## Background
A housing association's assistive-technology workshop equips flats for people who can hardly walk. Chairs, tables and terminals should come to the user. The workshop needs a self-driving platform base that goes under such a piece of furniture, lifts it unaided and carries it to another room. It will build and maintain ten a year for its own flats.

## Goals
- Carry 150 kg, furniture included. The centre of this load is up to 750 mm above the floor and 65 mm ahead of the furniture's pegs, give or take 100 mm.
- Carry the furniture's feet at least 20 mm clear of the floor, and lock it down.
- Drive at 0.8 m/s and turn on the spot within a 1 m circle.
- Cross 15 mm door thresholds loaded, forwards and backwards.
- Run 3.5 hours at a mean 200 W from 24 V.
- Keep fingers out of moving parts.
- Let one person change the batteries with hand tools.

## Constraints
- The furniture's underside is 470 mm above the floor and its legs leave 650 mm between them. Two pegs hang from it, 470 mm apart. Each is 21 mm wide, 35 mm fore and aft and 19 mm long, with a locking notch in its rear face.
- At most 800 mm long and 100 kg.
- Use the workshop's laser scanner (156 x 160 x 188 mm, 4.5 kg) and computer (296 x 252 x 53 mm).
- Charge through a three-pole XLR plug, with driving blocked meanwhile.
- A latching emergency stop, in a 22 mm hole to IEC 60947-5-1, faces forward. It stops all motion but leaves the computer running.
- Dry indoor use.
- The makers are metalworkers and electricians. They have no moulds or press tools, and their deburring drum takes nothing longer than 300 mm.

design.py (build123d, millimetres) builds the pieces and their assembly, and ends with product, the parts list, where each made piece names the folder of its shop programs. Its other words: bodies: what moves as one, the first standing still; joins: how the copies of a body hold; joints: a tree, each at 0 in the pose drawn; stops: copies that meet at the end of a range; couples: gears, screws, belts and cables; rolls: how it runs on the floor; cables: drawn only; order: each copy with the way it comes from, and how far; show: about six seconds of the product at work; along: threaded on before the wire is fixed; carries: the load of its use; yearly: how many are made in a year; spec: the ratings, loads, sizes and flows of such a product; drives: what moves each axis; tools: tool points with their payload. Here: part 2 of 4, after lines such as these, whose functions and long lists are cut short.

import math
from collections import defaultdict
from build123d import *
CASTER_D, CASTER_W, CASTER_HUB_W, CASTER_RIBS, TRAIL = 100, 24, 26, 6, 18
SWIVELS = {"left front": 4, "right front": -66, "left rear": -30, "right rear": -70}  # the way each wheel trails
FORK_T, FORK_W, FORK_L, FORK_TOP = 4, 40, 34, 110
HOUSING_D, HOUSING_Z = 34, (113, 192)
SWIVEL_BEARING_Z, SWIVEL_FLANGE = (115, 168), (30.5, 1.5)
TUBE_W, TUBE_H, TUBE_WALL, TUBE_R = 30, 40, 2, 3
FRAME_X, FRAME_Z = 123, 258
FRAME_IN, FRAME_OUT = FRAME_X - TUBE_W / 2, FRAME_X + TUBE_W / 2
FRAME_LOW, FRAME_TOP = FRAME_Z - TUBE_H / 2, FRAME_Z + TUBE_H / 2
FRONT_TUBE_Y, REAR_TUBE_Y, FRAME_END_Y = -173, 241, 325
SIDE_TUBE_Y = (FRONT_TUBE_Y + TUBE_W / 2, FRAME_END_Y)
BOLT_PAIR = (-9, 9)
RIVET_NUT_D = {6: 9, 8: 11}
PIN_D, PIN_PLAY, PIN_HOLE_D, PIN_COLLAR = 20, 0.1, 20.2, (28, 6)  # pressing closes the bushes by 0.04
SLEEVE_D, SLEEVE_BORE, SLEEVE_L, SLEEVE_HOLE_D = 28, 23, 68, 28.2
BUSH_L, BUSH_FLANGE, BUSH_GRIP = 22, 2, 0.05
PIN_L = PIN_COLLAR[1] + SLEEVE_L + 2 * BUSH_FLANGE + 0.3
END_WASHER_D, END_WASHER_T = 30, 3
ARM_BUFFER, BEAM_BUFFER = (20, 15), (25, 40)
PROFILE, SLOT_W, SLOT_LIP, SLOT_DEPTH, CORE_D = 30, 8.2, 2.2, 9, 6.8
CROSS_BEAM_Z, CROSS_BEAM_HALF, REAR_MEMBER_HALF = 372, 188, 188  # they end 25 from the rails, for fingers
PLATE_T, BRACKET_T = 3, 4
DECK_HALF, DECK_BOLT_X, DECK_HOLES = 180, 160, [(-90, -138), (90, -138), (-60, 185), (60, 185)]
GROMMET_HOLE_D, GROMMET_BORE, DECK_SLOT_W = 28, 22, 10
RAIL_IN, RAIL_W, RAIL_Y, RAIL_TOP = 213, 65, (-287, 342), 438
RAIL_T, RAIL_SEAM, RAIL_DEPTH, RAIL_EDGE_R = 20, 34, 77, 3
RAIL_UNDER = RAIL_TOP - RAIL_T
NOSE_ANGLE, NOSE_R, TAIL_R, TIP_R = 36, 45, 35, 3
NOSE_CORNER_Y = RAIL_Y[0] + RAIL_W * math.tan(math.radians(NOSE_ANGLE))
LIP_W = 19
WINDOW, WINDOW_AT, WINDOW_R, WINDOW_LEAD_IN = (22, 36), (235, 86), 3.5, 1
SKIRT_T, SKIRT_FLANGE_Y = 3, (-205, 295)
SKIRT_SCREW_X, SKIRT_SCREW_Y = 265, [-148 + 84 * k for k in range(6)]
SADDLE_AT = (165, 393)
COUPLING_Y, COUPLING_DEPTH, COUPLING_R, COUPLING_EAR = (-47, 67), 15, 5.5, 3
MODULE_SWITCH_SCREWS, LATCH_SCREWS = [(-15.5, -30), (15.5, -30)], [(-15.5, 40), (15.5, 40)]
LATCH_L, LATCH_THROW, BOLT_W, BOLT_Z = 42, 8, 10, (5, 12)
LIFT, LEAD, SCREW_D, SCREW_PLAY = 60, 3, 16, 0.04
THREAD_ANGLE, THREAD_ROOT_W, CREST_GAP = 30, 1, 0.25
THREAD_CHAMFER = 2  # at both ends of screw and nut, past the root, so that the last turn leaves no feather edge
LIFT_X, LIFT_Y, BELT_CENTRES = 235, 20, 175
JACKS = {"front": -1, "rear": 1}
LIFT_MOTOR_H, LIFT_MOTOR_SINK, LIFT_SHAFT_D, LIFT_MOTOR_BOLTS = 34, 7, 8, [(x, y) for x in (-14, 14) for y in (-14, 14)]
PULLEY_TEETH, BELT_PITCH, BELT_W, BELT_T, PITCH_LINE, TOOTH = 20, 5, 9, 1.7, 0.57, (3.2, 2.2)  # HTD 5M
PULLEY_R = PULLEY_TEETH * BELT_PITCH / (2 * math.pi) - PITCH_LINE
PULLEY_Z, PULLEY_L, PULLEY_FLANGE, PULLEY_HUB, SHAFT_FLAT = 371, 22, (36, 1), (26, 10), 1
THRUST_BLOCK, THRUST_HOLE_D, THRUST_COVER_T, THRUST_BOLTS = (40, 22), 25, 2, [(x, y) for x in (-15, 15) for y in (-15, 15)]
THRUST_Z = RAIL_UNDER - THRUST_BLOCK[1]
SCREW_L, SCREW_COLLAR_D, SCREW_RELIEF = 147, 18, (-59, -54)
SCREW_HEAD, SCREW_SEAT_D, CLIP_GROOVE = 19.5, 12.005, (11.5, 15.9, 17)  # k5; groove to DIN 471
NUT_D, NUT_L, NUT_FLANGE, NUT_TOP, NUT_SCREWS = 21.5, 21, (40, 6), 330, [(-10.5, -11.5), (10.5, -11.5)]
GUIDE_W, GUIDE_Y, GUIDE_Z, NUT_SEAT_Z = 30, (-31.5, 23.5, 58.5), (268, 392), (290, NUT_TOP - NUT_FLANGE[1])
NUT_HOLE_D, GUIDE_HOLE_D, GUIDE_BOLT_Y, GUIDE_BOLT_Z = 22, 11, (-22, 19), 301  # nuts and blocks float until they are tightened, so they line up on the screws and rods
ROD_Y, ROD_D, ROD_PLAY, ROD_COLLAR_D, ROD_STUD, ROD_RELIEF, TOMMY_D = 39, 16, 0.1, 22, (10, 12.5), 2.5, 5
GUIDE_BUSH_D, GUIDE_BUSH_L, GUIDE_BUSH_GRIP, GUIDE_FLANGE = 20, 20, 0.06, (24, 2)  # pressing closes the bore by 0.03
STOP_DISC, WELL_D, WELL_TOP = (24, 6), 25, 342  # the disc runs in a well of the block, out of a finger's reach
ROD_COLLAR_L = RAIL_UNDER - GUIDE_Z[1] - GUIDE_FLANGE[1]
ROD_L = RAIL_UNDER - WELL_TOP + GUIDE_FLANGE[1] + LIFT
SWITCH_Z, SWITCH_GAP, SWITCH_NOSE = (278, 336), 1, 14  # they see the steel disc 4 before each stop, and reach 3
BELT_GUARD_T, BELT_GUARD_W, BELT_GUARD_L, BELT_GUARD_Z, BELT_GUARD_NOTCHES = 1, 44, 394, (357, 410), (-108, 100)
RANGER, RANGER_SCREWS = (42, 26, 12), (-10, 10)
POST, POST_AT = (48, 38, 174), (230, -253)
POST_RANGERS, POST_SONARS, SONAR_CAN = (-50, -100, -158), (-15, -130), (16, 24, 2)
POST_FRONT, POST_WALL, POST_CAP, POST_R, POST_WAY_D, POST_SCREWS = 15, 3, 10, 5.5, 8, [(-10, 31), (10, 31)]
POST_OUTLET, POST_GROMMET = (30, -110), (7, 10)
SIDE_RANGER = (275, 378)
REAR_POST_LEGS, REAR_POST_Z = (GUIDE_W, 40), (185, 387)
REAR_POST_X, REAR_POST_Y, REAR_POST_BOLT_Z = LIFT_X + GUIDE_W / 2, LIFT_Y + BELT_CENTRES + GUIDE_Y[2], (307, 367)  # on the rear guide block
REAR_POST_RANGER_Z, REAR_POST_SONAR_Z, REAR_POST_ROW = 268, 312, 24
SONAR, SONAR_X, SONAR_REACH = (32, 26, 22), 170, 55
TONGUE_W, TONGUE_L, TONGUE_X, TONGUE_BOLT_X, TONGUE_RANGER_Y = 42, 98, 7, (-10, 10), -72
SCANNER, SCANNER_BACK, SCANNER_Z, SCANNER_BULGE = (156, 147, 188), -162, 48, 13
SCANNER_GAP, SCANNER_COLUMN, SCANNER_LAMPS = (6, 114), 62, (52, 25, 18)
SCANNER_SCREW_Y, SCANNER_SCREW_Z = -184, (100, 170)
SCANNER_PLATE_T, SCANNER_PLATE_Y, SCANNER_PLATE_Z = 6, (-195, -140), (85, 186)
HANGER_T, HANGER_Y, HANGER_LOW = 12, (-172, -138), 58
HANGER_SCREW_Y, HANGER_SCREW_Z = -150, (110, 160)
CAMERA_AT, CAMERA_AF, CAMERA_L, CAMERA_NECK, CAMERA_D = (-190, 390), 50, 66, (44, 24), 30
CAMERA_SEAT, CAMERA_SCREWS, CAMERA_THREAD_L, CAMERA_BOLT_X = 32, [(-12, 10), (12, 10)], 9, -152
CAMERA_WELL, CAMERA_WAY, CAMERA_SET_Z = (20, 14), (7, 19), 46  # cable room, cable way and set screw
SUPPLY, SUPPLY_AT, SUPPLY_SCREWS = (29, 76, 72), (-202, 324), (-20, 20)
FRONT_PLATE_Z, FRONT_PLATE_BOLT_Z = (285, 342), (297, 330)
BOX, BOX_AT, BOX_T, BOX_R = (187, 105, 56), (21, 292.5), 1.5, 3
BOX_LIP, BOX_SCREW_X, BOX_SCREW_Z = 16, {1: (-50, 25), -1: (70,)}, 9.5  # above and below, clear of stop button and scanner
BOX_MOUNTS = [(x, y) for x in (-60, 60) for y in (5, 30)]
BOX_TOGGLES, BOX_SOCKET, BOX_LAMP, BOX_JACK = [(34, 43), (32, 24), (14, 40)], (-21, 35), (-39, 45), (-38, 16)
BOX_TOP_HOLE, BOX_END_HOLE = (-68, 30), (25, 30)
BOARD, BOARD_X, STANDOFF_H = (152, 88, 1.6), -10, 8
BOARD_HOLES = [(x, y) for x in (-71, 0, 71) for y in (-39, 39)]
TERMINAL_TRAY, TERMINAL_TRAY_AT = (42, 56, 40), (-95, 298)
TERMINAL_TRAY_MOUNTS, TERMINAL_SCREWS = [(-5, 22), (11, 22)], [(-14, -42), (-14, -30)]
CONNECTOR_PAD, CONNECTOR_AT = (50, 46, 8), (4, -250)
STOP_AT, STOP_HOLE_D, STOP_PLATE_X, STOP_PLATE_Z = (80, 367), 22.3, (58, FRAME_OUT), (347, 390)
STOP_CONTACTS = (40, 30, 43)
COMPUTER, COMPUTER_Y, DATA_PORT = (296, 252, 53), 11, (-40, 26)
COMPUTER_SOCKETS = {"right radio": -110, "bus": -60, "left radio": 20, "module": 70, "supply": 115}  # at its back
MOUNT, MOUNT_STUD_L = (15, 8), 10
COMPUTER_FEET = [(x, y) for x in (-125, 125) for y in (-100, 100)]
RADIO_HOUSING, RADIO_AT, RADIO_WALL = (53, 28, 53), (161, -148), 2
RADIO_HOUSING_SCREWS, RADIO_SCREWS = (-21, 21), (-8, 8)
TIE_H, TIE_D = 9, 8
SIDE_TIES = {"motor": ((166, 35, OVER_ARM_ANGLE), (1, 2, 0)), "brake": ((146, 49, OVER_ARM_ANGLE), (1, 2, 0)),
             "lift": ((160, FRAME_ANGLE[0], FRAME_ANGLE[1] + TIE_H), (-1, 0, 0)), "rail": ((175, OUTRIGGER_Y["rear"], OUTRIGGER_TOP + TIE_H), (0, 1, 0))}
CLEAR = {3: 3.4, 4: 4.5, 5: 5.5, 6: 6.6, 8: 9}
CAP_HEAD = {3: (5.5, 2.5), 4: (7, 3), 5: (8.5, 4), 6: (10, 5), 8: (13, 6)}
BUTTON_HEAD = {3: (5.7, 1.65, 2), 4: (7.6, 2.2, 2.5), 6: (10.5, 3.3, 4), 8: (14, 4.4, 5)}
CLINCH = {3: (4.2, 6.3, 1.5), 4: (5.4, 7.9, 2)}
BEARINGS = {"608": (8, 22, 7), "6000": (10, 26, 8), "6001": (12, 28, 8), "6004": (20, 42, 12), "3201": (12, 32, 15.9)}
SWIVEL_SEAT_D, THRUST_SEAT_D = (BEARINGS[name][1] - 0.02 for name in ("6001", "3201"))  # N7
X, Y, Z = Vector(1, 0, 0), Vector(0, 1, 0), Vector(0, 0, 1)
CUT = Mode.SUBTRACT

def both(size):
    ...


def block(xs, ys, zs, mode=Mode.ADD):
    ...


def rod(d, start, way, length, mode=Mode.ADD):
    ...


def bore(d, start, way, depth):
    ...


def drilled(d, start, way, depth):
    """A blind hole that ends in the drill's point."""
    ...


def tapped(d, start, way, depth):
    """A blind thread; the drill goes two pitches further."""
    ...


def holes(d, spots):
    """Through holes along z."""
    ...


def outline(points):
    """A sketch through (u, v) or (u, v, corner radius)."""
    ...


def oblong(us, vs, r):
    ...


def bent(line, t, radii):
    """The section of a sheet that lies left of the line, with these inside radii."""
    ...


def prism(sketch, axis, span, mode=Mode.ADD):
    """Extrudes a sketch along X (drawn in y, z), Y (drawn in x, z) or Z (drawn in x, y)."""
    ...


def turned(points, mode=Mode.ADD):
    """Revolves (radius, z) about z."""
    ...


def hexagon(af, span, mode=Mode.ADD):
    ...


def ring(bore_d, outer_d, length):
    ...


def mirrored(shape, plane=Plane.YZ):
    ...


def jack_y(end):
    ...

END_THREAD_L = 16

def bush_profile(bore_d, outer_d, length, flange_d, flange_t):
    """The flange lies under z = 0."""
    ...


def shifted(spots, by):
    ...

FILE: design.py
def make_deck():
    front, rear, ear, t = FRONT_TUBE_Y - 11, REAR_TUBE_Y + PROFILE / 2, RAIL_IN - 25, PLATE_T  # 25 lets a finger pass the rail
    flat, flange = DECK_HALF - 2 * t - 2, (-100, 215)
    ahead, behind = RADIO_AT[1] - 18, RADIO_AT[1] + 21
    side = [(flat, front, 4), (flat, ahead, 3), (ear, ahead, 4), (ear, behind, 4), (flat, behind, 3), (flat, rear, 4)]
    with BuildPart() as part:
        prism(outline([*side, *((-x, y, r) for x, y, r in side[::-1])]), Z, (-t, 0))
        prism(bent([(DECK_HALF, -22), (DECK_HALF, 0), (-DECK_HALF, 0), (-DECK_HALF, -22)], t, [t] * 2), Y, flange)
        holes(CLEAR[6], [(x, y) for x in (-DECK_BOLT_X, DECK_BOLT_X) for y in (FRONT_TUBE_Y, REAR_TUBE_Y)])
        holes(CLEAR[4], shifted(COMPUTER_FEET, (0, COMPUTER_Y)))
        holes(CLEAR[3], [(s * RADIO_AT[0] + x, RADIO_AT[1]) for s in (-1, 1) for x in RADIO_HOUSING_SCREWS + RADIO_SCREWS])
        holes(GROMMET_HOLE_D, DECK_HOLES)
        for x, y in DECK_HOLES:  # the cables slip out through these slots when the deck comes off
            block((x - DECK_SLOT_W / 2, x + DECK_SLOT_W / 2), (front, y) if y < 0 else (y, rear), (-t, 0), CUT)
    return part.part


def make_computer():
    w, d, h = COMPUTER
    front = 1 - d / 2
    with BuildPart() as part:
        block(both(w - 3), (front, d / 2), (0, h - 1.5))
        with Locations((90, front, 32)), Locations(Plane.XZ), GridLocations(8.5, 8, 12, 4):  # vents
            Box(3.5, 3.5, 12, mode=CUT)
        block((-54, 34), (front - 6, front), (11, 43))  # port panel
        block((-48, 24), (front - 6, front - 3), (15, 37), CUT)
        for x, z in [(-2, 21), (-2, 30), (14, 21), (14, 30)]:
            block((x - 6, x + 6), (front - 3, front + 6), (z - 2.5, z + 2.5), CUT)
        for x in (-28, -16):
            bore(6, (x, front - 3, 29), Y, 10)
        bore(8, (DATA_PORT[0], front - 3, DATA_PORT[1]), Y, 8)
        bore(10, (-136, front, 35), Y, 6)
        for x in COMPUTER_SOCKETS.values():
            block((x - 14, x + 14), (d / 2, d / 2 + 6), (21, 35))
        for x, y in COMPUTER_FEET:
            bore(4, (x, y, 0), Z, 12)
    return part.part


def make_data_plug():
    with BuildPart() as part:
        prism(oblong(both(13), both(15), 3), Z, (0, 20))
        turned([(0, -7), (4, -7), (4, 0), (5.5, 0), (5.5, 20), (3.5, 30), (0, 30)])
    return part.part


def make_computer_cover():
    w, d, h = COMPUTER
    with BuildPart() as part:
        prism(bent([(w / 2, 0), (w / 2, h), (-w / 2, h), (-w / 2, 0)], 1.5, [0.01] * 2), Y, both(d))
        with Locations((0, 45, 31)), Locations(Plane.YZ), GridLocations(9, 8, 13, 3):  # vents
            Box(5, 3, w + 2, mode=CUT)
    return part.part


def make_radio_housing():
    w, d, h = RADIO_HOUSING
    t = RADIO_WALL
    with BuildPart() as part:
        prism(oblong(both(w), both(d), 2), Z, (0, h))
        chamfer(part.edges().group_by(Axis.Z)[-1], 0.8)
        block(both(w - 2 * t), both(d - 2 * t), (0, h - t), CUT)
        for x in RADIO_HOUSING_SCREWS:
            block((x - 4, x + 4), both(8), (0, 12))
            bore(2.3, (x, 0, 0), Z, 10)
        block(both(8), (d / 2 - t, d / 2), (0, 10), CUT)  # cable notch
    return part.part


def make_radio():
    with BuildPart() as part:
        block(both(28), both(14), (0, 30))
        rod(6, (8, 0, 30), Z, 18)
        for x in RADIO_SCREWS:
            bore(3, (x, 0, 0), Z, 7)
    return part.part


# ---------------------------------------------------------------- rails

def rail_plan():
    """x = 0 is the rail's inner face."""
    return outline([(0, RAIL_Y[0], TIP_R), (RAIL_W, NOSE_CORNER_Y, NOSE_R), (RAIL_W, RAIL_Y[1], TAIL_R), (0, RAIL_Y[1], TIP_R)])


def rail_threads(side):
    """Tapped holes in the underside: size, x, y, z, depth."""
    spots = [(ROD_STUD[0], LIFT_X, jack_y(end) + k * ROD_Y, RAIL_T, 14.2) for end, k in JACKS.items()]
    spots += [(5, x, y, RAIL_T, 12) for end in JACKS for x, y in shifted(THRUST_BOLTS, (LIFT_X, jack_y(end)))]
    spots += [(4, x, y, RAIL_T, 10) for x, y in shifted(LIFT_MOTOR_BOLTS, (LIFT_X, LIFT_Y)) + shifted(LATCH_SCREWS + MODULE_SWITCH_SCREWS, WINDOW_AT)]
    spots += [(4, SKIRT_SCREW_X, y, RAIL_SEAM, 10) for y in SKIRT_SCREW_Y]
    spots += [(5, x, y, RAIL_T, 12) for x, y in shifted(POST_SCREWS, POST_AT) if side > 0]
    return [(d, side * (x - RAIL_IN), y, -z, depth) for d, x, y, z, depth in spots]


def rail_window(side=1, grow=0):
    return oblong(*shifted_spans([size + 2 * grow for size in WINDOW], (side * (WINDOW_AT[0] - RAIL_IN), WINDOW_AT[1])), WINDOW_R + grow)


def coupling_pocket(side=1):
    return Pos(side * (WINDOW_AT[0] - RAIL_IN), WINDOW_AT[1]) * oblong(both(WINDOW[0]), COUPLING_Y, COUPLING_R)


def rail(side):
    with BuildPart() as part:
        prism(rail_plan(), Z, (-RAIL_SEAM, 0))
        fillet(part.edges().group_by(Axis.Z)[-1], RAIL_EDGE_R - 0.01)
        block((0, RAIL_W - LIP_W), RAIL_Y, (-RAIL_SEAM, -RAIL_T), CUT)
        prism(rail_window(), Z, (-RAIL_T, 0), CUT)
        loft([Pos(0, 0, -WINDOW_LEAD_IN) * rail_window(), rail_window(grow=WINDOW_LEAD_IN)], ruled=True, mode=CUT)
        prism(coupling_pocket(), Z, (-RAIL_T, COUPLING_DEPTH - RAIL_T), CUT)
        for d, x, y, z, depth in rail_threads(side):
            tapped(d, (side * x, y, z), Z, depth)
    return part.part


def shifted_spans(size, centre):
    return [(c - s / 2, c + s / 2) for s, c in zip(size, centre)]


def make_left_rail():
    return rail(1)


def make_right_rail():
    return mirrored(rail(-1))


def skirt_holes(side):
    """For the ranger, and at the left for the cable saddle: y, and z from the seam."""
    spots = [(SIDE_RANGER[0], SIDE_RANGER[1] + z) for z in RANGER_SCREWS] + [SADDLE_AT] * (side > 0)
    return [(y, z - RAIL_TOP + RAIL_SEAM) for y, z in spots]


def skirt(side):
    """z = 0 is the seam."""
    t, low, slant = SKIRT_T, RAIL_SEAM - RAIL_DEPTH, math.radians(NOSE_ANGLE)
    lead = NOSE_R * math.tan(math.pi / 4 - slant / 2) + 1
    start = (RAIL_W - lead * math.cos(slant), NOSE_CORNER_Y - lead * math.sin(slant))
    with BuildPart() as part:
        prism(bent([start, (RAIL_W, NOSE_CORNER_Y), (RAIL_W, RAIL_Y[1]), (TIP_R, RAIL_Y[1])], t, [NOSE_R - t, TAIL_R - t]), Z, (low, 0))
        block((RAIL_W - t, RAIL_W), (SKIRT_FLANGE_Y[0] - t, SKIRT_FLANGE_Y[1] + t), (-2.5 * t, 0), CUT)  # bend reliefs
        prism(bent([(RAIL_W, low), (RAIL_W, 0), (RAIL_W - LIP_W, 0)], t, [t]), Y, SKIRT_FLANGE_Y)
        for y in SKIRT_SCREW_Y:
            bore(CLEAR[4], (SKIRT_SCREW_X - RAIL_IN, y, 0), -Z, t)
        for y, z in skirt_holes(side):
            bore(CLEAR[3], (RAIL_W, y, z), -X, t)
    return part.part


def make_left_skirt():
    return skirt(1)


def make_right_skirt():
    return mirrored(skirt(-1))


def ranger_pocket(z):
    return oblong(*shifted_spans((RANGER[0] + 0.4, RANGER[1] + 0.4), (0, z)), 3.2)


def make_sensor_post():
    """Hangs from z = 0; its front face is y = 0."""
    w, d, h = POST
    with BuildPart() as part:
        block(both(w), (0, d), (-h, 0))
        prism(outline([(POST_WALL - w / 2, -h), (w / 2 - POST_WALL, -h), (w / 2 - POST_WALL, -POST_CAP, POST_R), (POST_WALL - w / 2, -POST_CAP, POST_R)]), Y, (POST_FRONT, d), CUT)
        for z in POST_RANGERS:
            prism(ranger_pocket(z), Y, (0, RANGER[2]), CUT)
            bore(POST_WAY_D, (0, 0, z), Y, POST_FRONT)
            for x in RANGER_SCREWS:
                bore(CLEAR[3], (x, 0, z), Y, POST_FRONT)
        for z in POST_SONARS:
            bore(SONAR_CAN[0], (0, 0, z), Y, sum(SONAR_CAN[1:]))
        for x, y in POST_SCREWS:
            bore(CLEAR[5], (x, y, 0), -Z, POST_CAP)
        bore(POST_GROMMET[1], (w / 2, *POST_OUTLET), -X, POST_WALL)
    return part.part


# ---------------------------------------------------------------- lifts

def make_guide_block():
    """Drawn from the lift screw's axis, at the height of the bolts; the rod lies toward +y."""
    (foot, top), well, r = (z - GUIDE_BOLT_Z for z in GUIDE_Z), WELL_TOP - GUIDE_BOLT_Z, GUIDE_BUSH_D / 2
    with BuildPart() as part:
        block(both(GUIDE_W), GUIDE_Y[:2], [z - GUIDE_BOLT_Z for z in NUT_SEAT_Z])
        block(both(GUIDE_W), GUIDE_Y[1:], (foot, top))
        with Locations((0, ROD_Y, top - 0.25)):
            Cone(r, r + 0.5, 0.5, mode=CUT)
        bore(GUIDE_BUSH_D, (0, ROD_Y, top), -Z, top - well)
        bore(WELL_D, (0, ROD_Y, foot), Z, well - foot)
        holes(NUT_HOLE_D, [(0, 0)])
        holes(CLEAR[4], NUT_SCREWS)
        for y in GUIDE_BOLT_Y:
            bore(GUIDE_HOLE_D, (-GUIDE_W / 2, y, 0), X, GUIDE_W)
        for d, heights in ((8, SWITCH_Z), (6, REAR_POST_BOLT_Z)):
            for z in heights:
                bore(d, (0, ROD_Y, z - GUIDE_BOLT_Z), Y, GUIDE_Y[2] - ROD_Y)
    return part.part


def make_guide_bush():
    with BuildPart() as part:
        turned(bush_profile(ROD_D, GUIDE_BUSH_D + GUIDE_BUSH_GRIP, GUIDE_BUSH_L, *GUIDE_FLANGE))
    return part.part


def rod_profile():
    r, collar, stud = (ROD_D - ROD_PLAY) / 2, ROD_COLLAR_D / 2, ROD_STUD[0] / 2
    return [(0, -ROD_L), (r - 1, -ROD_L), (r, 1 - ROD_L), (r, -ROD_COLLAR_L), (collar, -ROD_COLLAR_L), (collar, 0), (stud - 1.2, 0), (stud - 1.2, ROD_RELIEF), (stud, ROD_RELIEF),
            (stud, ROD_STUD[1] - 1), (stud - 1, ROD_STUD[1]), (0, ROD_STUD[1])]


def make_guide_rod():
    with BuildPart() as part:
        turned(rod_profile())
        tapped(8, (0, 0, -ROD_L), Z, END_THREAD_L)
        bore(TOMMY_D, (0, -ROD_COLLAR_D / 2, -ROD_COLLAR_L / 2), Y, ROD_COLLAR_D)
    return part.part


def make_stop_disc():
    return ring(CLEAR[8], *STOP_DISC)


def make_thrust_block():
    """The bearing goes in from below, and the rail bears on its shoulder."""
    side, height = THRUST_BLOCK
    seat, width = THRUST_SEAT_D / 2, BEARINGS["3201"][2]
    with BuildPart() as part:
        block(both(side), both(side), (0, height))
        turned([(0, 0), (seat + 0.5, 0), (seat, 0.5), (seat, width), (THRUST_HOLE_D / 2, width), (THRUST_HOLE_D / 2, height), (0, height)], CUT)
        holes(CLEAR[5], THRUST_BOLTS)
    return part.part


def make_thrust_cover():
    with BuildPart() as part:
        prism(oblong(both(THRUST_BLOCK[0]), both(THRUST_BLOCK[0]), 2), Z, (0, THRUST_COVER_T))
        holes(THRUST_HOLE_D, [(0, 0)])
        holes(CLEAR[5], THRUST_BOLTS)
    return part.part


SCREW_R, PULLEY_TOP = (SCREW_D - SCREW_PLAY) / 2, PULLEY_Z + PULLEY_L / 2 - THRUST_Z
SCREW_FLAT = (PULLEY_TOP - PULLEY_L + 1, PULLEY_TOP - 1)


def screw_profile():
    """It hangs from z = 0, the shoulder under the bearing."""
    r, neck, collar, seat, (low, high) = SCREW_R, SCREW_D / 2 - THREAD_CHAMFER, SCREW_COLLAR_D / 2, SCREW_SEAT_D / 2, SCREW_RELIEF
    return [(0, SCREW_HEAD), (5.5, SCREW_HEAD), (seat, SCREW_HEAD - 0.5), (seat, 0), (collar, 0), (collar, PULLEY_TOP), (r, PULLEY_TOP), (r, high), (neck, high), (neck, low),
            (r, low - THREAD_CHAMFER), (r, THREAD_CHAMFER - SCREW_L), (neck, -SCREW_L), (0, -SCREW_L)]


def trapezoidal_groove(root, mouth, start, turns):
    """Cuts a right-hand thread from the radius at its mouth to that at its root."""
    narrow, wide = THREAD_ROOT_W / 2, THREAD_ROOT_W / 2 + abs(mouth - root) * math.tan(math.radians(THREAD_ANGLE / 2))
    section = Plane.XZ * outline([(root, -narrow), (mouth, -wide), (mouth, wide), (root, narrow)])
    groove = sweep(section, Edge.make_helix(LEAD, LEAD, root), is_frenet=True, mode=Mode.PRIVATE)
    for k in range(turns):
        add(Pos(0, 0, start + k * LEAD) * groove, mode=CUT)


def make_lift_screw():
    with BuildPart() as part:
        turned(screw_profile())
        trapezoidal_groove((SCREW_D - LEAD) / 2 - CREST_GAP, SCREW_D / 2 + 0.3, -SCREW_L - LEAD, (SCREW_L + SCREW_RELIEF[0]) // LEAD + 2)
        d, low, high = CLIP_GROOVE
        turned([(d / 2, low), (7, low), (7, high), (d / 2, high)], CUT)
        block((SCREW_D / 2 - SHAFT_FLAT, SCREW_D), both(SCREW_D), SCREW_FLAT, CUT)
    return part.part


def nut_profile():
    minor, flange = (SCREW_D - LEAD) / 2, NUT_FLANGE[0] / 2
    mouth = minor + THREAD_CHAMFER
    return [(mouth, -NUT_L), (NUT_D / 2 - 0.5, -NUT_L), (NUT_D / 2, 0.5 - NUT_L), (NUT_D / 2, -NUT_FLANGE[1]), (flange, -NUT_FLANGE[1]), (flange, 0),
            (mouth, 0), (minor, -THREAD_CHAMFER), (minor, THREAD_CHAMFER - NUT_L)]


def make_lift_nut():
    with BuildPart() as part:
        turned(nut_profile())
        trapezoidal_groove(SCREW_D / 2 + CREST_GAP, (SCREW_D - LEAD) / 2 - 0.3, -(NUT_L // LEAD + 1.5) * LEAD, NUT_L // LEAD + 3)
        holes(4, NUT_SCREWS)
    return part.part


def pulley_teeth(span):
    """With a flange at each end of that span."""
    (flange, t), (width, depth) = PULLEY_FLANGE, TOOTH
    with BuildSketch() as teeth:
        Circle(PULLEY_R)
        with PolarLocations(PULLEY_R, PULLEY_TEETH, 180 / PULLEY_TEETH):
            SlotOverall(2 * depth, width, mode=CUT)
    prism(teeth.sketch, Z, span)
    rod(flange, (0, 0, span[0]), Z, t)
    rod(flange, (0, 0, span[1]), -Z, t)


PULLEY_SET_Z = (PULLEY_HUB[1] - PULLEY_L) / 2


def make_screw_pulley():
    with BuildPart() as part:
        pulley_teeth((PULLEY_HUB[1] - PULLEY_L / 2, PULLEY_L / 2))
        rod(PULLEY_HUB[0], (0, 0, -PULLEY_L / 2), Z, PULLEY_HUB[1])
        holes(SCREW_D, [(0, 0)])
        bore(4, (0, 0, PULLEY_SET_Z), X, PULLEY_HUB[0] / 2)
    return part.part


def make_motor_pulley():
    with BuildPart() as part:
        pulley_teeth(both(PULLEY_L))
        holes(LIFT_SHAFT_D, [(0, 0)])
        bore(4, (0, 0, 0), X, PULLEY_R)
    return part.part


def make_belt():
    # Its teeth are left out
    with BuildPart() as part:
        with BuildSketch():
            SlotCenterToCenter(BELT_CENTRES, 2 * (PULLEY_R + BELT_T), rotation=90)
            SlotCenterToCenter(BELT_CENTRES, 2 * PULLEY_R, rotation=90, mode=CUT)
        extrude(amount=BELT_W / 2, both=True)
    return part.part


GUARD_SCREW_Y = [y for y in SKIRT_SCREW_Y if abs(y - LIFT_Y) < BELT_GUARD_L / 2]


def make_left_belt_guard():
    """A trough under the belts, which the skirt's screws hold; drawn from the middle of its underside."""
    half, t, low = BELT_GUARD_W / 2, BELT_GUARD_T, BELT_GUARD_Z[0]
    inner, outer, screw = BELT_GUARD_Z[1] - low, RAIL_TOP - RAIL_SEAM - SKIRT_T - t - low, SKIRT_SCREW_X - LIFT_X
    with BuildPart() as part:
        prism(bent([(-half, inner), (-half, 0), (half, 0), (half, outer), (screw + 6, outer)], t, [t] * 3), Y, both(BELT_GUARD_L))
        for k in JACKS.values():
            bore(SCREW_D + 3, (0, k * BELT_CENTRES, 0), Z, t)
        for y in GUARD_SCREW_Y:
            bore(CLEAR[4], (screw, y - LIFT_Y, outer), Z, t)
        for y in BELT_GUARD_NOTCHES:  # for the leads
            prism(oblong((y - LIFT_Y - 5, y - LIFT_Y + 5), (inner - 16, inner + 6), 4), X, (-half, t - half), CUT)
    return part.part


def make_right_belt_guard():
    return mirrored(make_left_belt_guard())


def make_lift_motor():
    """Hangs from z = 0, with its shaft down; the encoder is under the cap of its can."""
    h = LIFT_MOTOR_H
    with BuildPart() as part:
        prism(oblong(both(40), (-37, 21), 4), Z, (-h, 0))
        rod(31, (0, -37, -h / 2), -Y, 60)
        rod(29, (0, -97, -h / 2), -Y, 13)
        bore(LIFT_SHAFT_D + 0.1, (0, 0, -h), Z, 20)
        holes(CLEAR[4], LIFT_MOTOR_BOLTS)
        for x, y in LIFT_MOTOR_BOLTS:
            bore(8, (x, y, -h), Z, LIFT_MOTOR_SINK)
    return part.part


def make_lift_motor_shaft():
    end = PULLEY_Z - PULLEY_L / 2 - RAIL_UNDER
    with BuildPart() as part:
        rod(LIFT_SHAFT_D, (0, 0, end), Z, 19.9 - LIFT_MOTOR_H - end)
        block((LIFT_SHAFT_D / 2 - SHAFT_FLAT, LIFT_SHAFT_D), both(LIFT_SHAFT_D), (end, end + PULLEY_L - 4), CUT)
    return part.part


def make_limit_switch():
    with BuildPart() as part:
        rod(8, (0, 0, -SWITCH_NOSE), Z, SWITCH_NOSE + 20)
        rod(6, (0, 0, 20), Z, 6)
    return part.part


def coupling_unit(ys, screws):
    """A case in the rail's pocket, with two ears under the rail; drawn from the window's middle."""
    block(both(WINDOW[0] - 1), ys, (-COUPLING_EAR, COUPLING_DEPTH))
    prism(oblong(both(40), (screws[0][1] - 7, screws[0][1] + 7), 2), Z, (-COUPLING_EAR, 0))
    holes(CLEAR[4], screws)


LATCH_FACE = WINDOW[1] / 2 + 1


def make_module_switch():
    """Looks at the peg from the side, so it takes no load."""
    with BuildPart() as part:
        coupling_unit((-LATCH_FACE - 22, -LATCH_FACE), MODULE_SWITCH_SCREWS)
    return part.part


def make_latch():
    low, high = BOLT_Z
    with BuildPart() as part:
        coupling_unit((LATCH_FACE, LATCH_FACE + LATCH_L), LATCH_SCREWS)
        block(both(BOLT_W + 0.2), (LATCH_FACE, LATCH_FACE + 36), (low - 0.1, high + 0.1), CUT)
        block(both(BOLT_W + 5), (LATCH_FACE + 10, LATCH_FACE + 13 + LATCH_THROW), (low - 0.1, high + 0.1), CUT)
    return part.part


def make_latch_bolt():
    """Its spring holds it out. The peg's end pushes it back by the bevel, and the coil draws it to let the module go."""
    (low, high), tip = BOLT_Z, WINDOW[1] / 2 - LATCH_THROW
    with BuildPart() as part:
        prism(outline([(tip, low), (LATCH_FACE + 26, low), (LATCH_FACE + 26, high), (tip + 6, high), (tip, low + 1)]), X, both(BOLT_W))
        block(both(BOLT_W + 4), (LATCH_FACE + 10, LATCH_FACE + 13), BOLT_Z)
    return part.part


# ---------------------------------------------------------------- scanner, camera and small sensors

def scanner_plan():
    w, d, _ = SCANNER
    with BuildSketch() as sketch:
        with BuildLine():
            Polyline((-w / 2, -d), (-w / 2, 0), (w / 2, 0), (w / 2, -d))
            ThreePointArc((w / 2, -d), (0, -d - SCANNER_BULGE), (-w / 2, -d))
        make_face()
    return sketch.sketch


def lamp_window(mode):
    w, d, h = SCANNER_LAMPS
    front = -SCANNER[1] - SCANNER_BULGE
    block(both(w), (front - 1, front + d), (SCANNER[2] - h, SCANNER[2]), mode)


def make_scanner():
    w, d, h = SCANNER
    with BuildPart() as part:
        prism(scanner_plan(), Z, (0, h))
        fillet(part.edges().group_by(Axis.Z)[-1], 1.5)
        prism(outline([(-d - 20, SCANNER_GAP[0]), (-SCANNER_COLUMN, SCANNER_GAP[0], 14), (-SCANNER_COLUMN, SCANNER_GAP[1], 3), (-d - 20, SCANNER_GAP[1])]), X, both(w), CUT)
        lamp_window(CUT)
        for side in (-1, 1):
            block((side * 18, side * 70), (-54, -28), (h, h + 22))  # supply and data plugs
            for z in SCANNER_SCREW_Z:
                bore(6, (side * w / 2, SCANNER_SCREW_Y - SCANNER_BACK, z - SCANNER_Z), X * -side, 12)
    return part.part


def make_scanner_window():
    low, high = SCANNER_GAP
    with BuildPart() as part:
        turned([(0, low), (73, low), (73, low + 16, 2), (67, low + 18), (67, low + 32, 2), (60, low + 36), (69, high), (0, high)])
        with Locations((0, 0, low + 16)), PolarLocations(68.5, 6, 30):  # lugs and screws of the hood's ring
            Cylinder(3.5, 6)
            Cylinder(2.4, 10)
        prism(outline([(-90, low), (14, low, 14), (14, high, 3), (-90, high)]), X, both(SCANNER[0]), Mode.INTERSECT)
    return part.part


def make_scanner_lamps():
    with BuildPart() as part:
        prism(scanner_plan(), Z, (0, SCANNER[2]))
        chamfer(part.edges().group_by(Axis.Z)[-1], 4)
        lamp_window(Mode.INTERSECT)
    return part.part


def make_scanner_plate():
    """Drawn in y and z from the lower scanner screw; the slot levels the scan plane."""
    at = Vector(SCANNER_SCREW_Y, SCANNER_SCREW_Z[0])
    with BuildPart() as part:
        with BuildSketch():
            add(oblong([y - at.X for y in SCANNER_PLATE_Y], [z - at.Y for z in SCANNER_PLATE_Z], 4))
            Circle(CLEAR[6] / 2, mode=CUT)
            with Locations((0, SCANNER_SCREW_Z[1] - at.Y)):
                SlotCenterToCenter(3, CLEAR[6], mode=CUT)
            with Locations(*(Vector(HANGER_SCREW_Y, z) - at for z in HANGER_SCREW_Z)):
                Circle(3, mode=CUT)
        extrude(amount=SCANNER_PLATE_T / 2, both=True)
    return part.part


def make_scanner_hanger():
    """Drawn in y and z from the rear lower edge of the front tube."""
    y0, z0 = SIDE_TUBE_Y[0], FRAME_LOW
    front, rear = (y - y0 for y in HANGER_Y)
    with BuildPart() as part:
        prism(outline([(front, HANGER_LOW - z0, 3), (rear, HANGER_LOW - z0, 3), (rear, TUBE_H - 1, 3), (0, TUBE_H - 1), (0, -4, 4), (front, -4, 3)]), Z, both(HANGER_T))
        holes(CLEAR[6], [(HANGER_SCREW_Y - y0, z - z0) for z in HANGER_SCREW_Z])
        for z in BOLT_PAIR:
            bore(CLEAR[6], (0, TUBE_H / 2 + z, 0), X, rear)
    return part.part


def make_camera_housing():
    neck, neck_l = CAMERA_NECK
    with BuildPart() as part:
        hexagon(CAMERA_AF, (0, CAMERA_L))
        turned([(0, 0), (neck / 2, 0), (neck / 2, neck_l), (30, neck_l), (30, CAMERA_L - 8), (22, CAMERA_L), (0, CAMERA_L)], Mode.INTERSECT)
        bore(CAMERA_D, (0, 0, CAMERA_L), -Z, CAMERA_L - CAMERA_SEAT)
        drilled(CAMERA_WELL[0], (0, 0, CAMERA_SEAT), -Z, CAMERA_WELL[1])
        drilled(CAMERA_WAY[0], (neck / 2, 0, CAMERA_WAY[1]), -X, neck / 2 - 3)
        bore(5, (0, 0, CAMERA_SET_Z), -Y, 30)
        for x, y in CAMERA_SCREWS:
            tapped(4, (x, y, 0), Z, CAMERA_THREAD_L)
    return part.part


def make_camera():
    r, front = CAMERA_D / 2 - 0.05, CAMERA_L - CAMERA_SEAT + 5
    with BuildPart() as part:
        turned([(0, 0), (r, 0), (r, front), (r - 3, front), (r - 3, front - 3), (0, front - 3)])
    return part.part


def make_camera_lens():
    with BuildPart() as part:
        turned([(0, 0), (CAMERA_D / 2 - 3.05, 0), (CAMERA_D / 2 - 3.05, 1), (6, 2), (0, 2.4)])
    return part.part


def make_camera_bracket():
    supply, bolt = Vector(SUPPLY_AT) - Vector(CAMERA_AT), (CAMERA_BOLT_X - CAMERA_AT[0], CROSS_BEAM_Z - CAMERA_AT[1])
    with BuildPart() as part:
        prism(outline([(-22, 18, 5), (22, 18, 5), (bolt[0] + 12, bolt[1] + 14, 5), (bolt[0] + 12, bolt[1] - 14, 5), (0, supply.Y - 30, 5), (-22, supply.Y - 30, 5)]), Z, (0, BRACKET_T))
        holes(CLEAR[4], [*CAMERA_SCREWS, *((supply.X, supply.Y + y) for y in SUPPLY_SCREWS)])
        holes(CLEAR[8], [bolt])
    return part.part


def make_camera_supply():
    w, h, d = SUPPLY
    with BuildPart() as part:
        prism(oblong(both(w), both(h), 2), Z, (0, d))
        with Locations((0, -8, d)), GridLocations(0, 12, 1, 5):
            Box(w - 10, 3, 6, mode=CUT)
        rod(13, (-4, 26, d), Z, 9)
        for y in SUPPLY_SCREWS:
            bore(4, (0, y, 0), Z, 8)
    return part.part


def make_ranger():
    w, h, d = RANGER
    with BuildPart() as part:
        prism(oblong(both(w), both(h), 3), Z, (0, d))
        for x in RANGER_SCREWS:
            bore(10, (x, 0, d), -Z, 1.5)
            bore(3, (x, 0, 0), Z, 7)
        with Locations((0, 0, d)), GridLocations(w - 7, h - 7, 2, 2):  # screws of its face
            Cylinder(1.8, 1.6)
    return part.part


def make_front_ranger():
    """Lies flat under the tongue and looks out of its front edge."""
    w, h, d = RANGER
    with BuildPart() as part:
        prism(oblong(both(w), both(h), 2), Z, (0, d))
        for x in RANGER_SCREWS:
            bore(8, (x, h / 2, d / 2), -Y, 1.5)
            bore(3, (x, 0, 0), Z, 7)
    return part.part


def make_sonar_can():
    r, length = SONAR_CAN[0] / 2 - 0.05, SONAR_CAN[1]
    with BuildPart() as part:
        turned([(0, 0), (r, 0), (r, length), (r - 1.5, length), (r - 1.5, length - 2), (0, length - 2)])
    return part.part


def make_sonar():
    w, h, d = SONAR
    with BuildPart() as part:
        prism(oblong(both(w), both(h), 4), Z, (0, d))
        rod(17, (0, h / 2, d / 2), Y, 4)
        bore(13, (0, h / 2 + 4, d / 2), -Y, 2)
        for x in RANGER_SCREWS:
            bore(3, (x, 0, 0), Z, 7)
    return part.part


def make_tongue():
    with BuildPart() as part:
        prism(oblong(both(TONGUE_W), (13 - TONGUE_L, 13), 2), Z, (0, BRACKET_T))
        holes(CLEAR[6], [(x, 0) for x in TONGUE_BOLT_X])
        holes(CLEAR[3], [(x, TONGUE_RANGER_Y) for x in RANGER_SCREWS])
    return part.part


def make_sonar_plate():
    with BuildPart() as part:
        prism(oblong(both(SONAR[0] + 4), (-14, SONAR_REACH + 13), 3), Z, (-BRACKET_T, 0))
        holes(CLEAR[8], [(0, 0)])
        holes(CLEAR[3], [(x, SONAR_REACH) for x in RANGER_SCREWS])
    return part.part


REAR_POST_HOLES = [(REAR_POST_ROW, z + k) for z in (REAR_POST_RANGER_Z, REAR_POST_SONAR_Z) for k in RANGER_SCREWS]
REAR_POST_FIXINGS = [*((CLEAR[6], z) for z in REAR_POST_BOLT_Z), *((CLEAR[8], z) for z in SWITCH_Z)]


def make_left_rear_post():
    """An angle that hangs from z = 0; the limit switches pass through it."""
    (inward, rearward), t, top = REAR_POST_LEGS, BRACKET_T, REAR_POST_Z[1]
    with BuildPart() as part:
        prism(outline([(0, 0), (0, rearward), (-t, rearward), (-t, t), (-inward, t), (-inward, 0)]), Z, (REAR_POST_Z[0] - top, 0))
        for d, z in REAR_POST_FIXINGS:
            bore(d, (-inward / 2, 0, z - top), Y, t)
        for y, z in REAR_POST_HOLES:
            bore(CLEAR[3], (0, y, z - top), -X, t)
    return part.part


def make_right_rear_post():
    return mirrored(make_left_rear_post())


# ---------------------------------------------------------------- front box: x across, y up, z forward

def make_front_plate():
    with BuildPart() as part:
        prism(oblong(both(2 * FRAME_OUT), [z - BOX_AT[1] for z in FRONT_PLATE_Z], 3), Z, (0, PLATE_T))
        holes(CLEAR[6], [(x, z - BOX_AT[1]) for x in (-FRAME_X, FRAME_X) for z in FRONT_PLATE_BOLT_Z])
        holes(CLEAR[4], shifted(BOX_MOUNTS, (BOX_AT[0], 0)))
        holes(CLEAR[4], shifted(TERMINAL_TRAY_MOUNTS, (TERMINAL_TRAY_AT[0], TERMINAL_TRAY_AT[1] - BOX_AT[1])))
    return part.part

def make_box_base():
    w, h, d = BOX
    t, lip = BOX_T, h / 2 - BOX_T
    with BuildPart() as part:
        prism(bent([(-w / 2, 8), (-w / 2, 0), (w / 2, 0), (w / 2, 8)], t, [t] * 2), Y, both(2 * lip - 4 * t - 2))
        prism(bent([(-lip, BOX_LIP), (-lip, 0), (lip, 0), (lip, BOX_LIP)], t, [t] * 2), X, both(w - 4 * t - 6))
        for side in (-1, 1):
            end = outline([(0.3 - lip, 5), (lip - 0.3, 5), (lip - 0.3, d - t - 0.3, BOX_R), (0.3 - lip, d - t - 0.3, BOX_R)])
            prism(end, X, sorted((side * w / 2, side * (w / 2 - t))))
            for x in BOX_SCREW_X[side]:
                bore(CLINCH[3][0], (x, side * lip, BOX_SCREW_Z), -Y * side, t)
        for x, y in BOX_MOUNTS:
            bore(CLINCH[4][0], (x, y, 0), Z, t)
        for x, y in shifted(BOARD_HOLES, (BOARD_X, 0)):
            bore(CLINCH[3][0], (x, y, 0), Z, t)
        for d, (y, z) in [*((6.2, at) for at in BOX_TOGGLES), (8.2, BOX_SOCKET), (8.2, BOX_JACK), (5.1, BOX_LAMP)]:
            bore(d, (w / 2, y, z), -X, t)
        bore(GROMMET_HOLE_D, (-w / 2, *BOX_END_HOLE), X, t)
    return part.part


def make_box_cover():
    w, h, d = BOX
    with BuildPart() as part:
        prism(bent([(h / 2, 0), (h / 2, d), (-h / 2, d), (-h / 2, 0)], BOX_T, [BOX_R] * 2), X, both(w))
        for side, xs in BOX_SCREW_X.items():
            for x in xs:
                bore(CLEAR[3], (x, side * h / 2, BOX_SCREW_Z), -Y * side, BOX_T)
        bore(GROMMET_HOLE_D, (BOX_TOP_HOLE[0], h / 2, BOX_TOP_HOLE[1] + 4), -Y, BOX_T)
    return part.part


def make_control_board():
    with BuildPart() as part:
        block(both(BOARD[0]), both(BOARD[1]), (0, BOARD[2]))
        holes(3.2, BOARD_HOLES)
    return part.part


def make_terminal_tray():
    """z = 0 is its floor's underside, y = 0 its back."""
    w, d, h = TERMINAL_TRAY
    with BuildPart() as part:
        prism(bent([(-d, h), (-d, 0), (0, 0), (0, h)], PLATE_T, [PLATE_T] * 2), X, both(w))
        for x, z in TERMINAL_TRAY_MOUNTS:
            bore(CLINCH[4][0], (x, 0, z), -Y, PLATE_T)
        holes(CLEAR[3], TERMINAL_SCREWS)
    return part.part


def make_terminal_strip():
    with BuildPart() as part:
        block((-20, 10), (-50, -10), (0, 2.5))
        with Locations((0, -30, 14)), GridLocations(0, 7, 1, 6):
            Box(16, 6.4, 24)
        holes(CLEAR[3], TERMINAL_SCREWS)
    return part.part


def make_main_switch():
    with BuildPart() as part:
        prism(oblong((-24, -4), (-53, -25), 4), Z, (-40, 0))
        rod(10, (-14, -53, -28), -Y, 4)
        for x, y in TERMINAL_SCREWS:
            bore(3, (x, y, 0), -Z, 8)
    return part.part


def make_connector_pad():
    with BuildPart() as part:
        prism(oblong(both(CONNECTOR_PAD[0]), both(CONNECTOR_PAD[1]), 3), Z, (0, CONNECTOR_PAD[2]))
    return part.part


def make_connector_carrier():
    with BuildPart() as part:
        block((-20, 23), (-36, 3), (0, 1.6))
    return part.part


def make_connector_block():
    with BuildPart() as part:
        block((-17, 22), (-25, -9), (0, 17))
        chamfer(part.edges().filter_by(Axis.X).group_by(Axis.Z)[-1], 2)
        with Locations((2.5, -25, 6)), GridLocations(6, 0, 6, 1):
            Box(3.5, 8, 4, mode=CUT)
    return part.part


def make_stop_plate():
    with BuildPart() as part:
        prism(oblong([x - STOP_AT[0] for x in STOP_PLATE_X], [z - STOP_AT[1] for z in STOP_PLATE_Z], 3), Z, (0, PLATE_T))
        holes(STOP_HOLE_D, [(0, 0)])  # IEC 60947-5-1, 22 mm
        holes(CLEAR[8], [(FRAME_X - STOP_AT[0], CROSS_BEAM_Z - STOP_AT[1])])
    return part.part


def make_stop_collar():
    with BuildPart() as part:
        turned([(0, -14), (11, -14), (11, 0), (15, 0), (15, 10), (12.5, 13), (12.5, 27), (0, 27)])
    return part.part


def make_stop_cap():
    with BuildPart() as part:
        turned([(0, 27), (19.5, 27, 1.5), (19.5, 46, 4), (0, 47.5)])
    return part.part


def make_stop_contacts():
    with BuildPart() as part:
        rod(30, (0, 0, 0), -Z, 8)
        prism(oblong(both(STOP_CONTACTS[0]), both(STOP_CONTACTS[1]), 2), Z, (-STOP_CONTACTS[2], -8))
        bore(22, (0, 0, 0), -Z, 13)
    return part.part


# ---------------------------------------------------------------- standard parts

def shank(d, length):
    turned([(0, -length), (0.4 * d, -length), (d / 2, 0.1 * d - length), (d / 2, 0), (0, 0)])


def make_cap_screw(d, length):
    head, key = CAP_HEAD[d]
    with BuildPart() as part:
        shank(d, length)
        turned([(0, 0), (head / 2, 0), (head / 2, 0.9 * d), (0.45 * head, d), (0, d)])
        hexagon(key, (0.45 * d, d), CUT)
    return part.part


def make_button_screw(d, length):
    head, high, key = BUTTON_HEAD[d]
    with BuildPart() as part:
        shank(d, length)
        turned([(0, 0), (head / 2, 0), (head / 2, 0.15 * high), (0.42 * head, 0.6 * high), (0.24 * head, high), (0, high)])
        hexagon(key, (0.4 * high, high), CUT)
    return part.part


def make_tapping_screw():
    with BuildPart() as part:
        shank(2.9, 9.5)
        turned([(0, 0), (2.8, 0), (2.8, 1.1), (1.6, 2.4), (0, 2.4)])
    return part.part


def make_set_screw(d, length):
    with BuildPart() as part:
        shank(d, length)
        hexagon(d / 2, (-d / 2, 0), CUT)
    return part.part


def make_lock_nut(d, af):
    with BuildPart() as part:
        hexagon(af, (0, 0.87 * d))
        turned([(0, 0.87 * d), (0.47 * af, 0.87 * d), (0.4 * af, 1.17 * d), (0, 1.17 * d)])
        bore(d, (0, 0, 0), Z, 1.2 * d)
    return part.part


def make_thin_nut(d, af):
    with BuildPart() as part:
        hexagon(af, (0, d / 2))
        bore(d, (0, 0, 0), Z, d / 2)
    return part.part


def make_slot_nut(d):
    """z = 0 is the profile's face; the slot runs along x."""
    half = [(3.9, -0.5), (3.9, -SLOT_LIP), (7.5, -SLOT_LIP), (7.5, -5), (5.8, -6.9)]
    with BuildPart() as part:
        prism(outline([*half, *((-u, v) for u, v in half[::-1])]), X, both(16))
        bore(d, (0, 0, -SLOT_LIP), -Z, SLOT_DEPTH)
        bore(d if d < 7 else d + 0.2, (0, 0, -SLOT_LIP), Z, SLOT_LIP)
    return part.part


def make_rivet_nut(d):
    with BuildPart() as part:
        rod(RIVET_NUT_D[d], (0, 0, 0), -Z, 2 * d)
        bore(d, (0, 0, 0), -Z, 2 * d)
    return part.part


def make_clinch_nut(d):
    neck, body, high = CLINCH[d]
    with BuildPart() as part:
        turned([(d / 2, -0.9), (neck / 2, -0.9), (neck / 2, 0), (body / 2, 0), (body / 2, high), (d / 2, high)])
    return part.part


def make_inner_ring(name):
    d, outer, width = BEARINGS[name]
    return ring(d, d + 0.32 * (outer - d), width)


def make_outer_ring(name):
    d, outer, width = BEARINGS[name]
    shield, race = (d + 0.32 * (outer - d)) / 2 + 0.05, outer / 2 - 0.14 * (outer - d)
    with BuildPart() as part:
        turned([(shield, 0.3), (race, 0.3), (race, 0), (outer / 2, 0), (outer / 2, width), (race, width), (race, width - 0.3), (shield, width - 0.3)])
    return part.part


def make_flanged_ring():
    with BuildPart() as part:
        add(make_outer_ring("6001"))
        add(ring(BEARINGS["6001"][1] - 1, *SWIVEL_FLANGE))
    return part.part


def make_circlip():
    with BuildPart() as part:
        rod(15, (0, 0, -1), Z, 1)
        prism(oblong((5, 9.2), both(7), 1.5), Z, (-1, 0))
        holes(CLIP_GROOVE[0], [(0, 0)])
        holes(1.7, [(7.5, -2), (7.5, 2)])
        block((0, 10), both(1), (-1, 0), CUT)
    return part.part


def make_cable_tie():
    """On its mount; the cable runs along x."""
    with BuildPart() as part:
        prism(oblong(both(19), both(19), 2), Z, (0, 1.5))
        block(both(8), both(8), (0, TIE_H - TIE_D / 2 - 0.5))
        rod(TIE_D + 3, (-2.4, 0, TIE_H), X, 4.8)
        bore(TIE_D + 0.4, (-4, 0, TIE_H), X, 8)
    return part.part


def make_cable_saddle():
    """Screwed on from behind; the cables run along x."""
    with BuildPart() as part:
        prism(oblong(both(15), both(9), 2), Z, (0, 5.2))
        rod(9.5, (-2.4, 0, TIE_H), X, 4.8)
        bore(6.6, (-4, 0, TIE_H), X, 8)
        bore(3, (0, 0, 0), Z, 4.5)
    return part.part


def make_computer_mount():
    with BuildPart() as part:
        rod(MOUNT[0], (0, 0, 0), Z, MOUNT[1])
        rod(4, (0, 0, -MOUNT_STUD_L), Z, MOUNT[1] + 2 * MOUNT_STUD_L)
    return part.part


def make_tube_plug():
    with BuildPart() as part:
        prism(oblong(both(TUBE_W), both(TUBE_H), TUBE_R), Z, (0, 3))
        prism(oblong(both(TUBE_W - 2 * TUBE_WALL), both(TUBE_H - 2 * TUBE_WALL), 1), Z, (-8, 0))
        block(both(TUBE_W - 8), both(TUBE_H - 8), (-8, 0), CUT)
    return part.part


def make_arm_buffer():
    with BuildPart() as part:
        rod(ARM_BUFFER[0], (0, 0, 0), -Z, ARM_BUFFER[1])
        bore(6, (0, 0, 0), -Z, 8)
    return part.part


def make_beam_buffer():
    with BuildPart() as part:
        rod(BEAM_BUFFER[0], (0, 0, 0), -Z, BEAM_BUFFER[1])
        rod(6, (0, 0, 0), Z, 12)
    return part.part


def make_grommet(wall, bore_d=GROMMET_BORE, hole_d=GROMMET_HOLE_D):
    r, groove, lip = bore_d / 2, hole_d / 2, hole_d / 2 + hole_d / 14
    with BuildPart() as part:
        turned([(r, -wall - 2), (lip, -wall - 2), (lip, -wall), (groove, -wall), (groove, 0), (lip, 0), (lip, 2), (r, 2)])
    return part.part


def make_toggle():
    with BuildPart() as part:
        block(both(13), both(8), (-10, 0))
        block(both(10), both(0.8), (-15, -10))
        rod(6, (0, 0, 0), Z, 8)
        rod(3, (0, 0, 8), Z, 10)
    return part.part


def make_jack():
    with BuildPart() as part:
        turned([(0, -13), (3.25, -13), (3.25, -8), (4, -8), (4, 0), (5, 0), (5, 2), (2.8, 2), (2.8, -6), (0, -6)])
    return part.part


def make_yellow_plug():
    with BuildPart() as part:
        turned([(0, -7.5), (2.75, -7.5), (2.75, 0), (6, 0), (6, 26), (3.5, 42), (0, 42)])
    return part.part


def make_joystick_plug():
    with BuildPart() as part:
        turned([(0, 0), (3.5, 0), (5.5, 8), (5.5, 28), (3, 28), (3, 42), (0, 42)])
    return part.part


def make_lamp():
    with BuildPart() as part:
        turned([(0, 0), (2.9, 0), (2.9, 1), (2.5, 1), (2.5, 8.6, 2.4), (0, 8.6)])
        block(both(3), both(0.5), (-4, 0))
    return part.part


# ---------------------------------------------------------------- where each copy stands, and how it gets there

PLACES, BODIES, JOINS = defaultdict(list), defaultdict(list, frame=[]), []
JOINTS, COUPLES, DRIVES, STOPS = [], [], [], []
SIDES = {"left": 1, "right": -1}


def on(point, way, x=None):
    """A place whose z points that way."""
    return Location(Plane(point, x_dir=x, z_dir=way))


def turn(at, way):
    return (at * Pos(way)).position - at.position


def fit(body, piece, places, way=None, travel=60):
    """Puts copies of a piece on a body, and gives their step of the order: they come from that way."""
    first = len(PLACES[piece])
    PLACES[piece] += places if isinstance(places, list) else [places]
    names = [f"{piece}-{n + 1}" for n in range(first, len(PLACES[piece]))]
    BODIES[body] += names
    return {"put": names, "from": list(way), "travel": travel} if way else {"put": names}


def drive_in(body, piece, points, way, at=Pos(), travel=None):
    """Screws, nuts and inserts, which come in along their own axis."""
    length = int(piece.rpartition("x")[2]) if "screw M" in piece else 16
    return fit(body, piece, [at * on(p, way) for p in points], turn(at, way), travel or length + 3)


def together(first, *others):
    return {**first, "put": [name for step in (first, *others) for name in step["put"]]}


def group(name, steps, way, travel):
    return [{"group": name, "steps": steps}, {"put": ["@" + name], "from": list(way), "travel": travel}]


def one(step, k=0):
    return step["put"][k]


def join(kind, host, *steps):
    JOINS.extend([name, one(host), kind] for step in steps for name in step["put"])


def hinge(name, parent, at, axis, **more):
    JOINTS.append({"name": name, "type": "hinge", "on": parent, "moves": name, "at": list(at), "axis": list(axis), **more})


def bearing(name, inner_body, outer_body, at, way, travel=30):
    """Its step lists the outer ring first."""
    return together(fit(outer_body, f"{name} outer ring", at, way, travel), fit(inner_body, f"{name} inner ring", at))


def cable_tie(body, host, point, way, normal=Z):
    step = fit(body, "Cable tie", on(Vector(point) - normal * TIE_H, normal, way), normal, 8)
    JOINS.append([one(step), host, "glue"])
    return step


def side_ties(body, s, host, *names):
    return [cable_tie(body, one(host), *((s * x, y, z) for x, y, z in SIDE_TIES[name])) for name in names]


def pressed(host, *bearings):
    JOINS.extend([one(step), one(host), "press"] for step in bearings)


def caster(name, carrier, housing, x, y):
    swivel, wheel, at = f"{name} swivel", f"{name} caster", Pos(x, y) * Rot(0, 0, SWIVELS[name])
    axle, width = at * on((TRAIL, 0, CASTER_D / 2), Y), BEARINGS["6001"][2]
    hinge(swivel, carrier, (x, y, HOUSING_Z[0]), Z)
    hinge(wheel, swivel, axle.position, turn(at, Y))
    low, high = (bearing("Swivel bearing", swivel, carrier, on((x, y, z), way), -way) for z, way in ((SWIVEL_BEARING_Z[0], Z), (SWIVEL_BEARING_Z[1] + width, -Z)))
    pressed(housing, low, high)
    fork = [together(fit(swivel, "Caster fork", at * Pos(0, 0, FORK_TOP)), fit(wheel, "Caster hub", axle), fit(wheel, "Caster tyre", axle)),
            drive_in(swivel, "Button screw M8x50", [(0, 0, -FORK_W / 2)], -Z, axle), drive_in(swivel, "Lock nut M8", [(0, 0, FORK_W / 2)], Z, axle)]
    return [low, fit(swivel, "Stem spacer", Pos(x, y, SWIVEL_BEARING_Z[0] + width), Z, 75), high,
            *group(f"{name} fork", fork, -Z, 85), drive_in(swivel, "Lock nut M12", [(x, y, SWIVEL_BEARING_Z[1] + width)], Z)]


def pivot(body, tube, pin):
    """Sleeve, bushes, and what keeps them on the pin."""
    way, start = turn(pin, Z), PIN_COLLAR[1] + BUSH_FLANGE
    sleeve = fit(body, "Pivot sleeve", pin * Pos(0, 0, start), way, 75)
    bushes = [fit(body, "Pivot bush", pin * on((0, 0, start), Z), -way, 25), fit(body, "Pivot bush", pin * on((0, 0, start + SLEEVE_L), -Z), way, 25)]
    join("weld", tube, sleeve)
    join("press", sleeve, *bushes)
    return sleeve, bushes, [fit("frame", "End washer", pin * Pos(0, 0, PIN_L), way, 10), drive_in("frame", "Button screw M8x16", [(0, 0, PIN_L + END_WASHER_T)], Z, pin)]
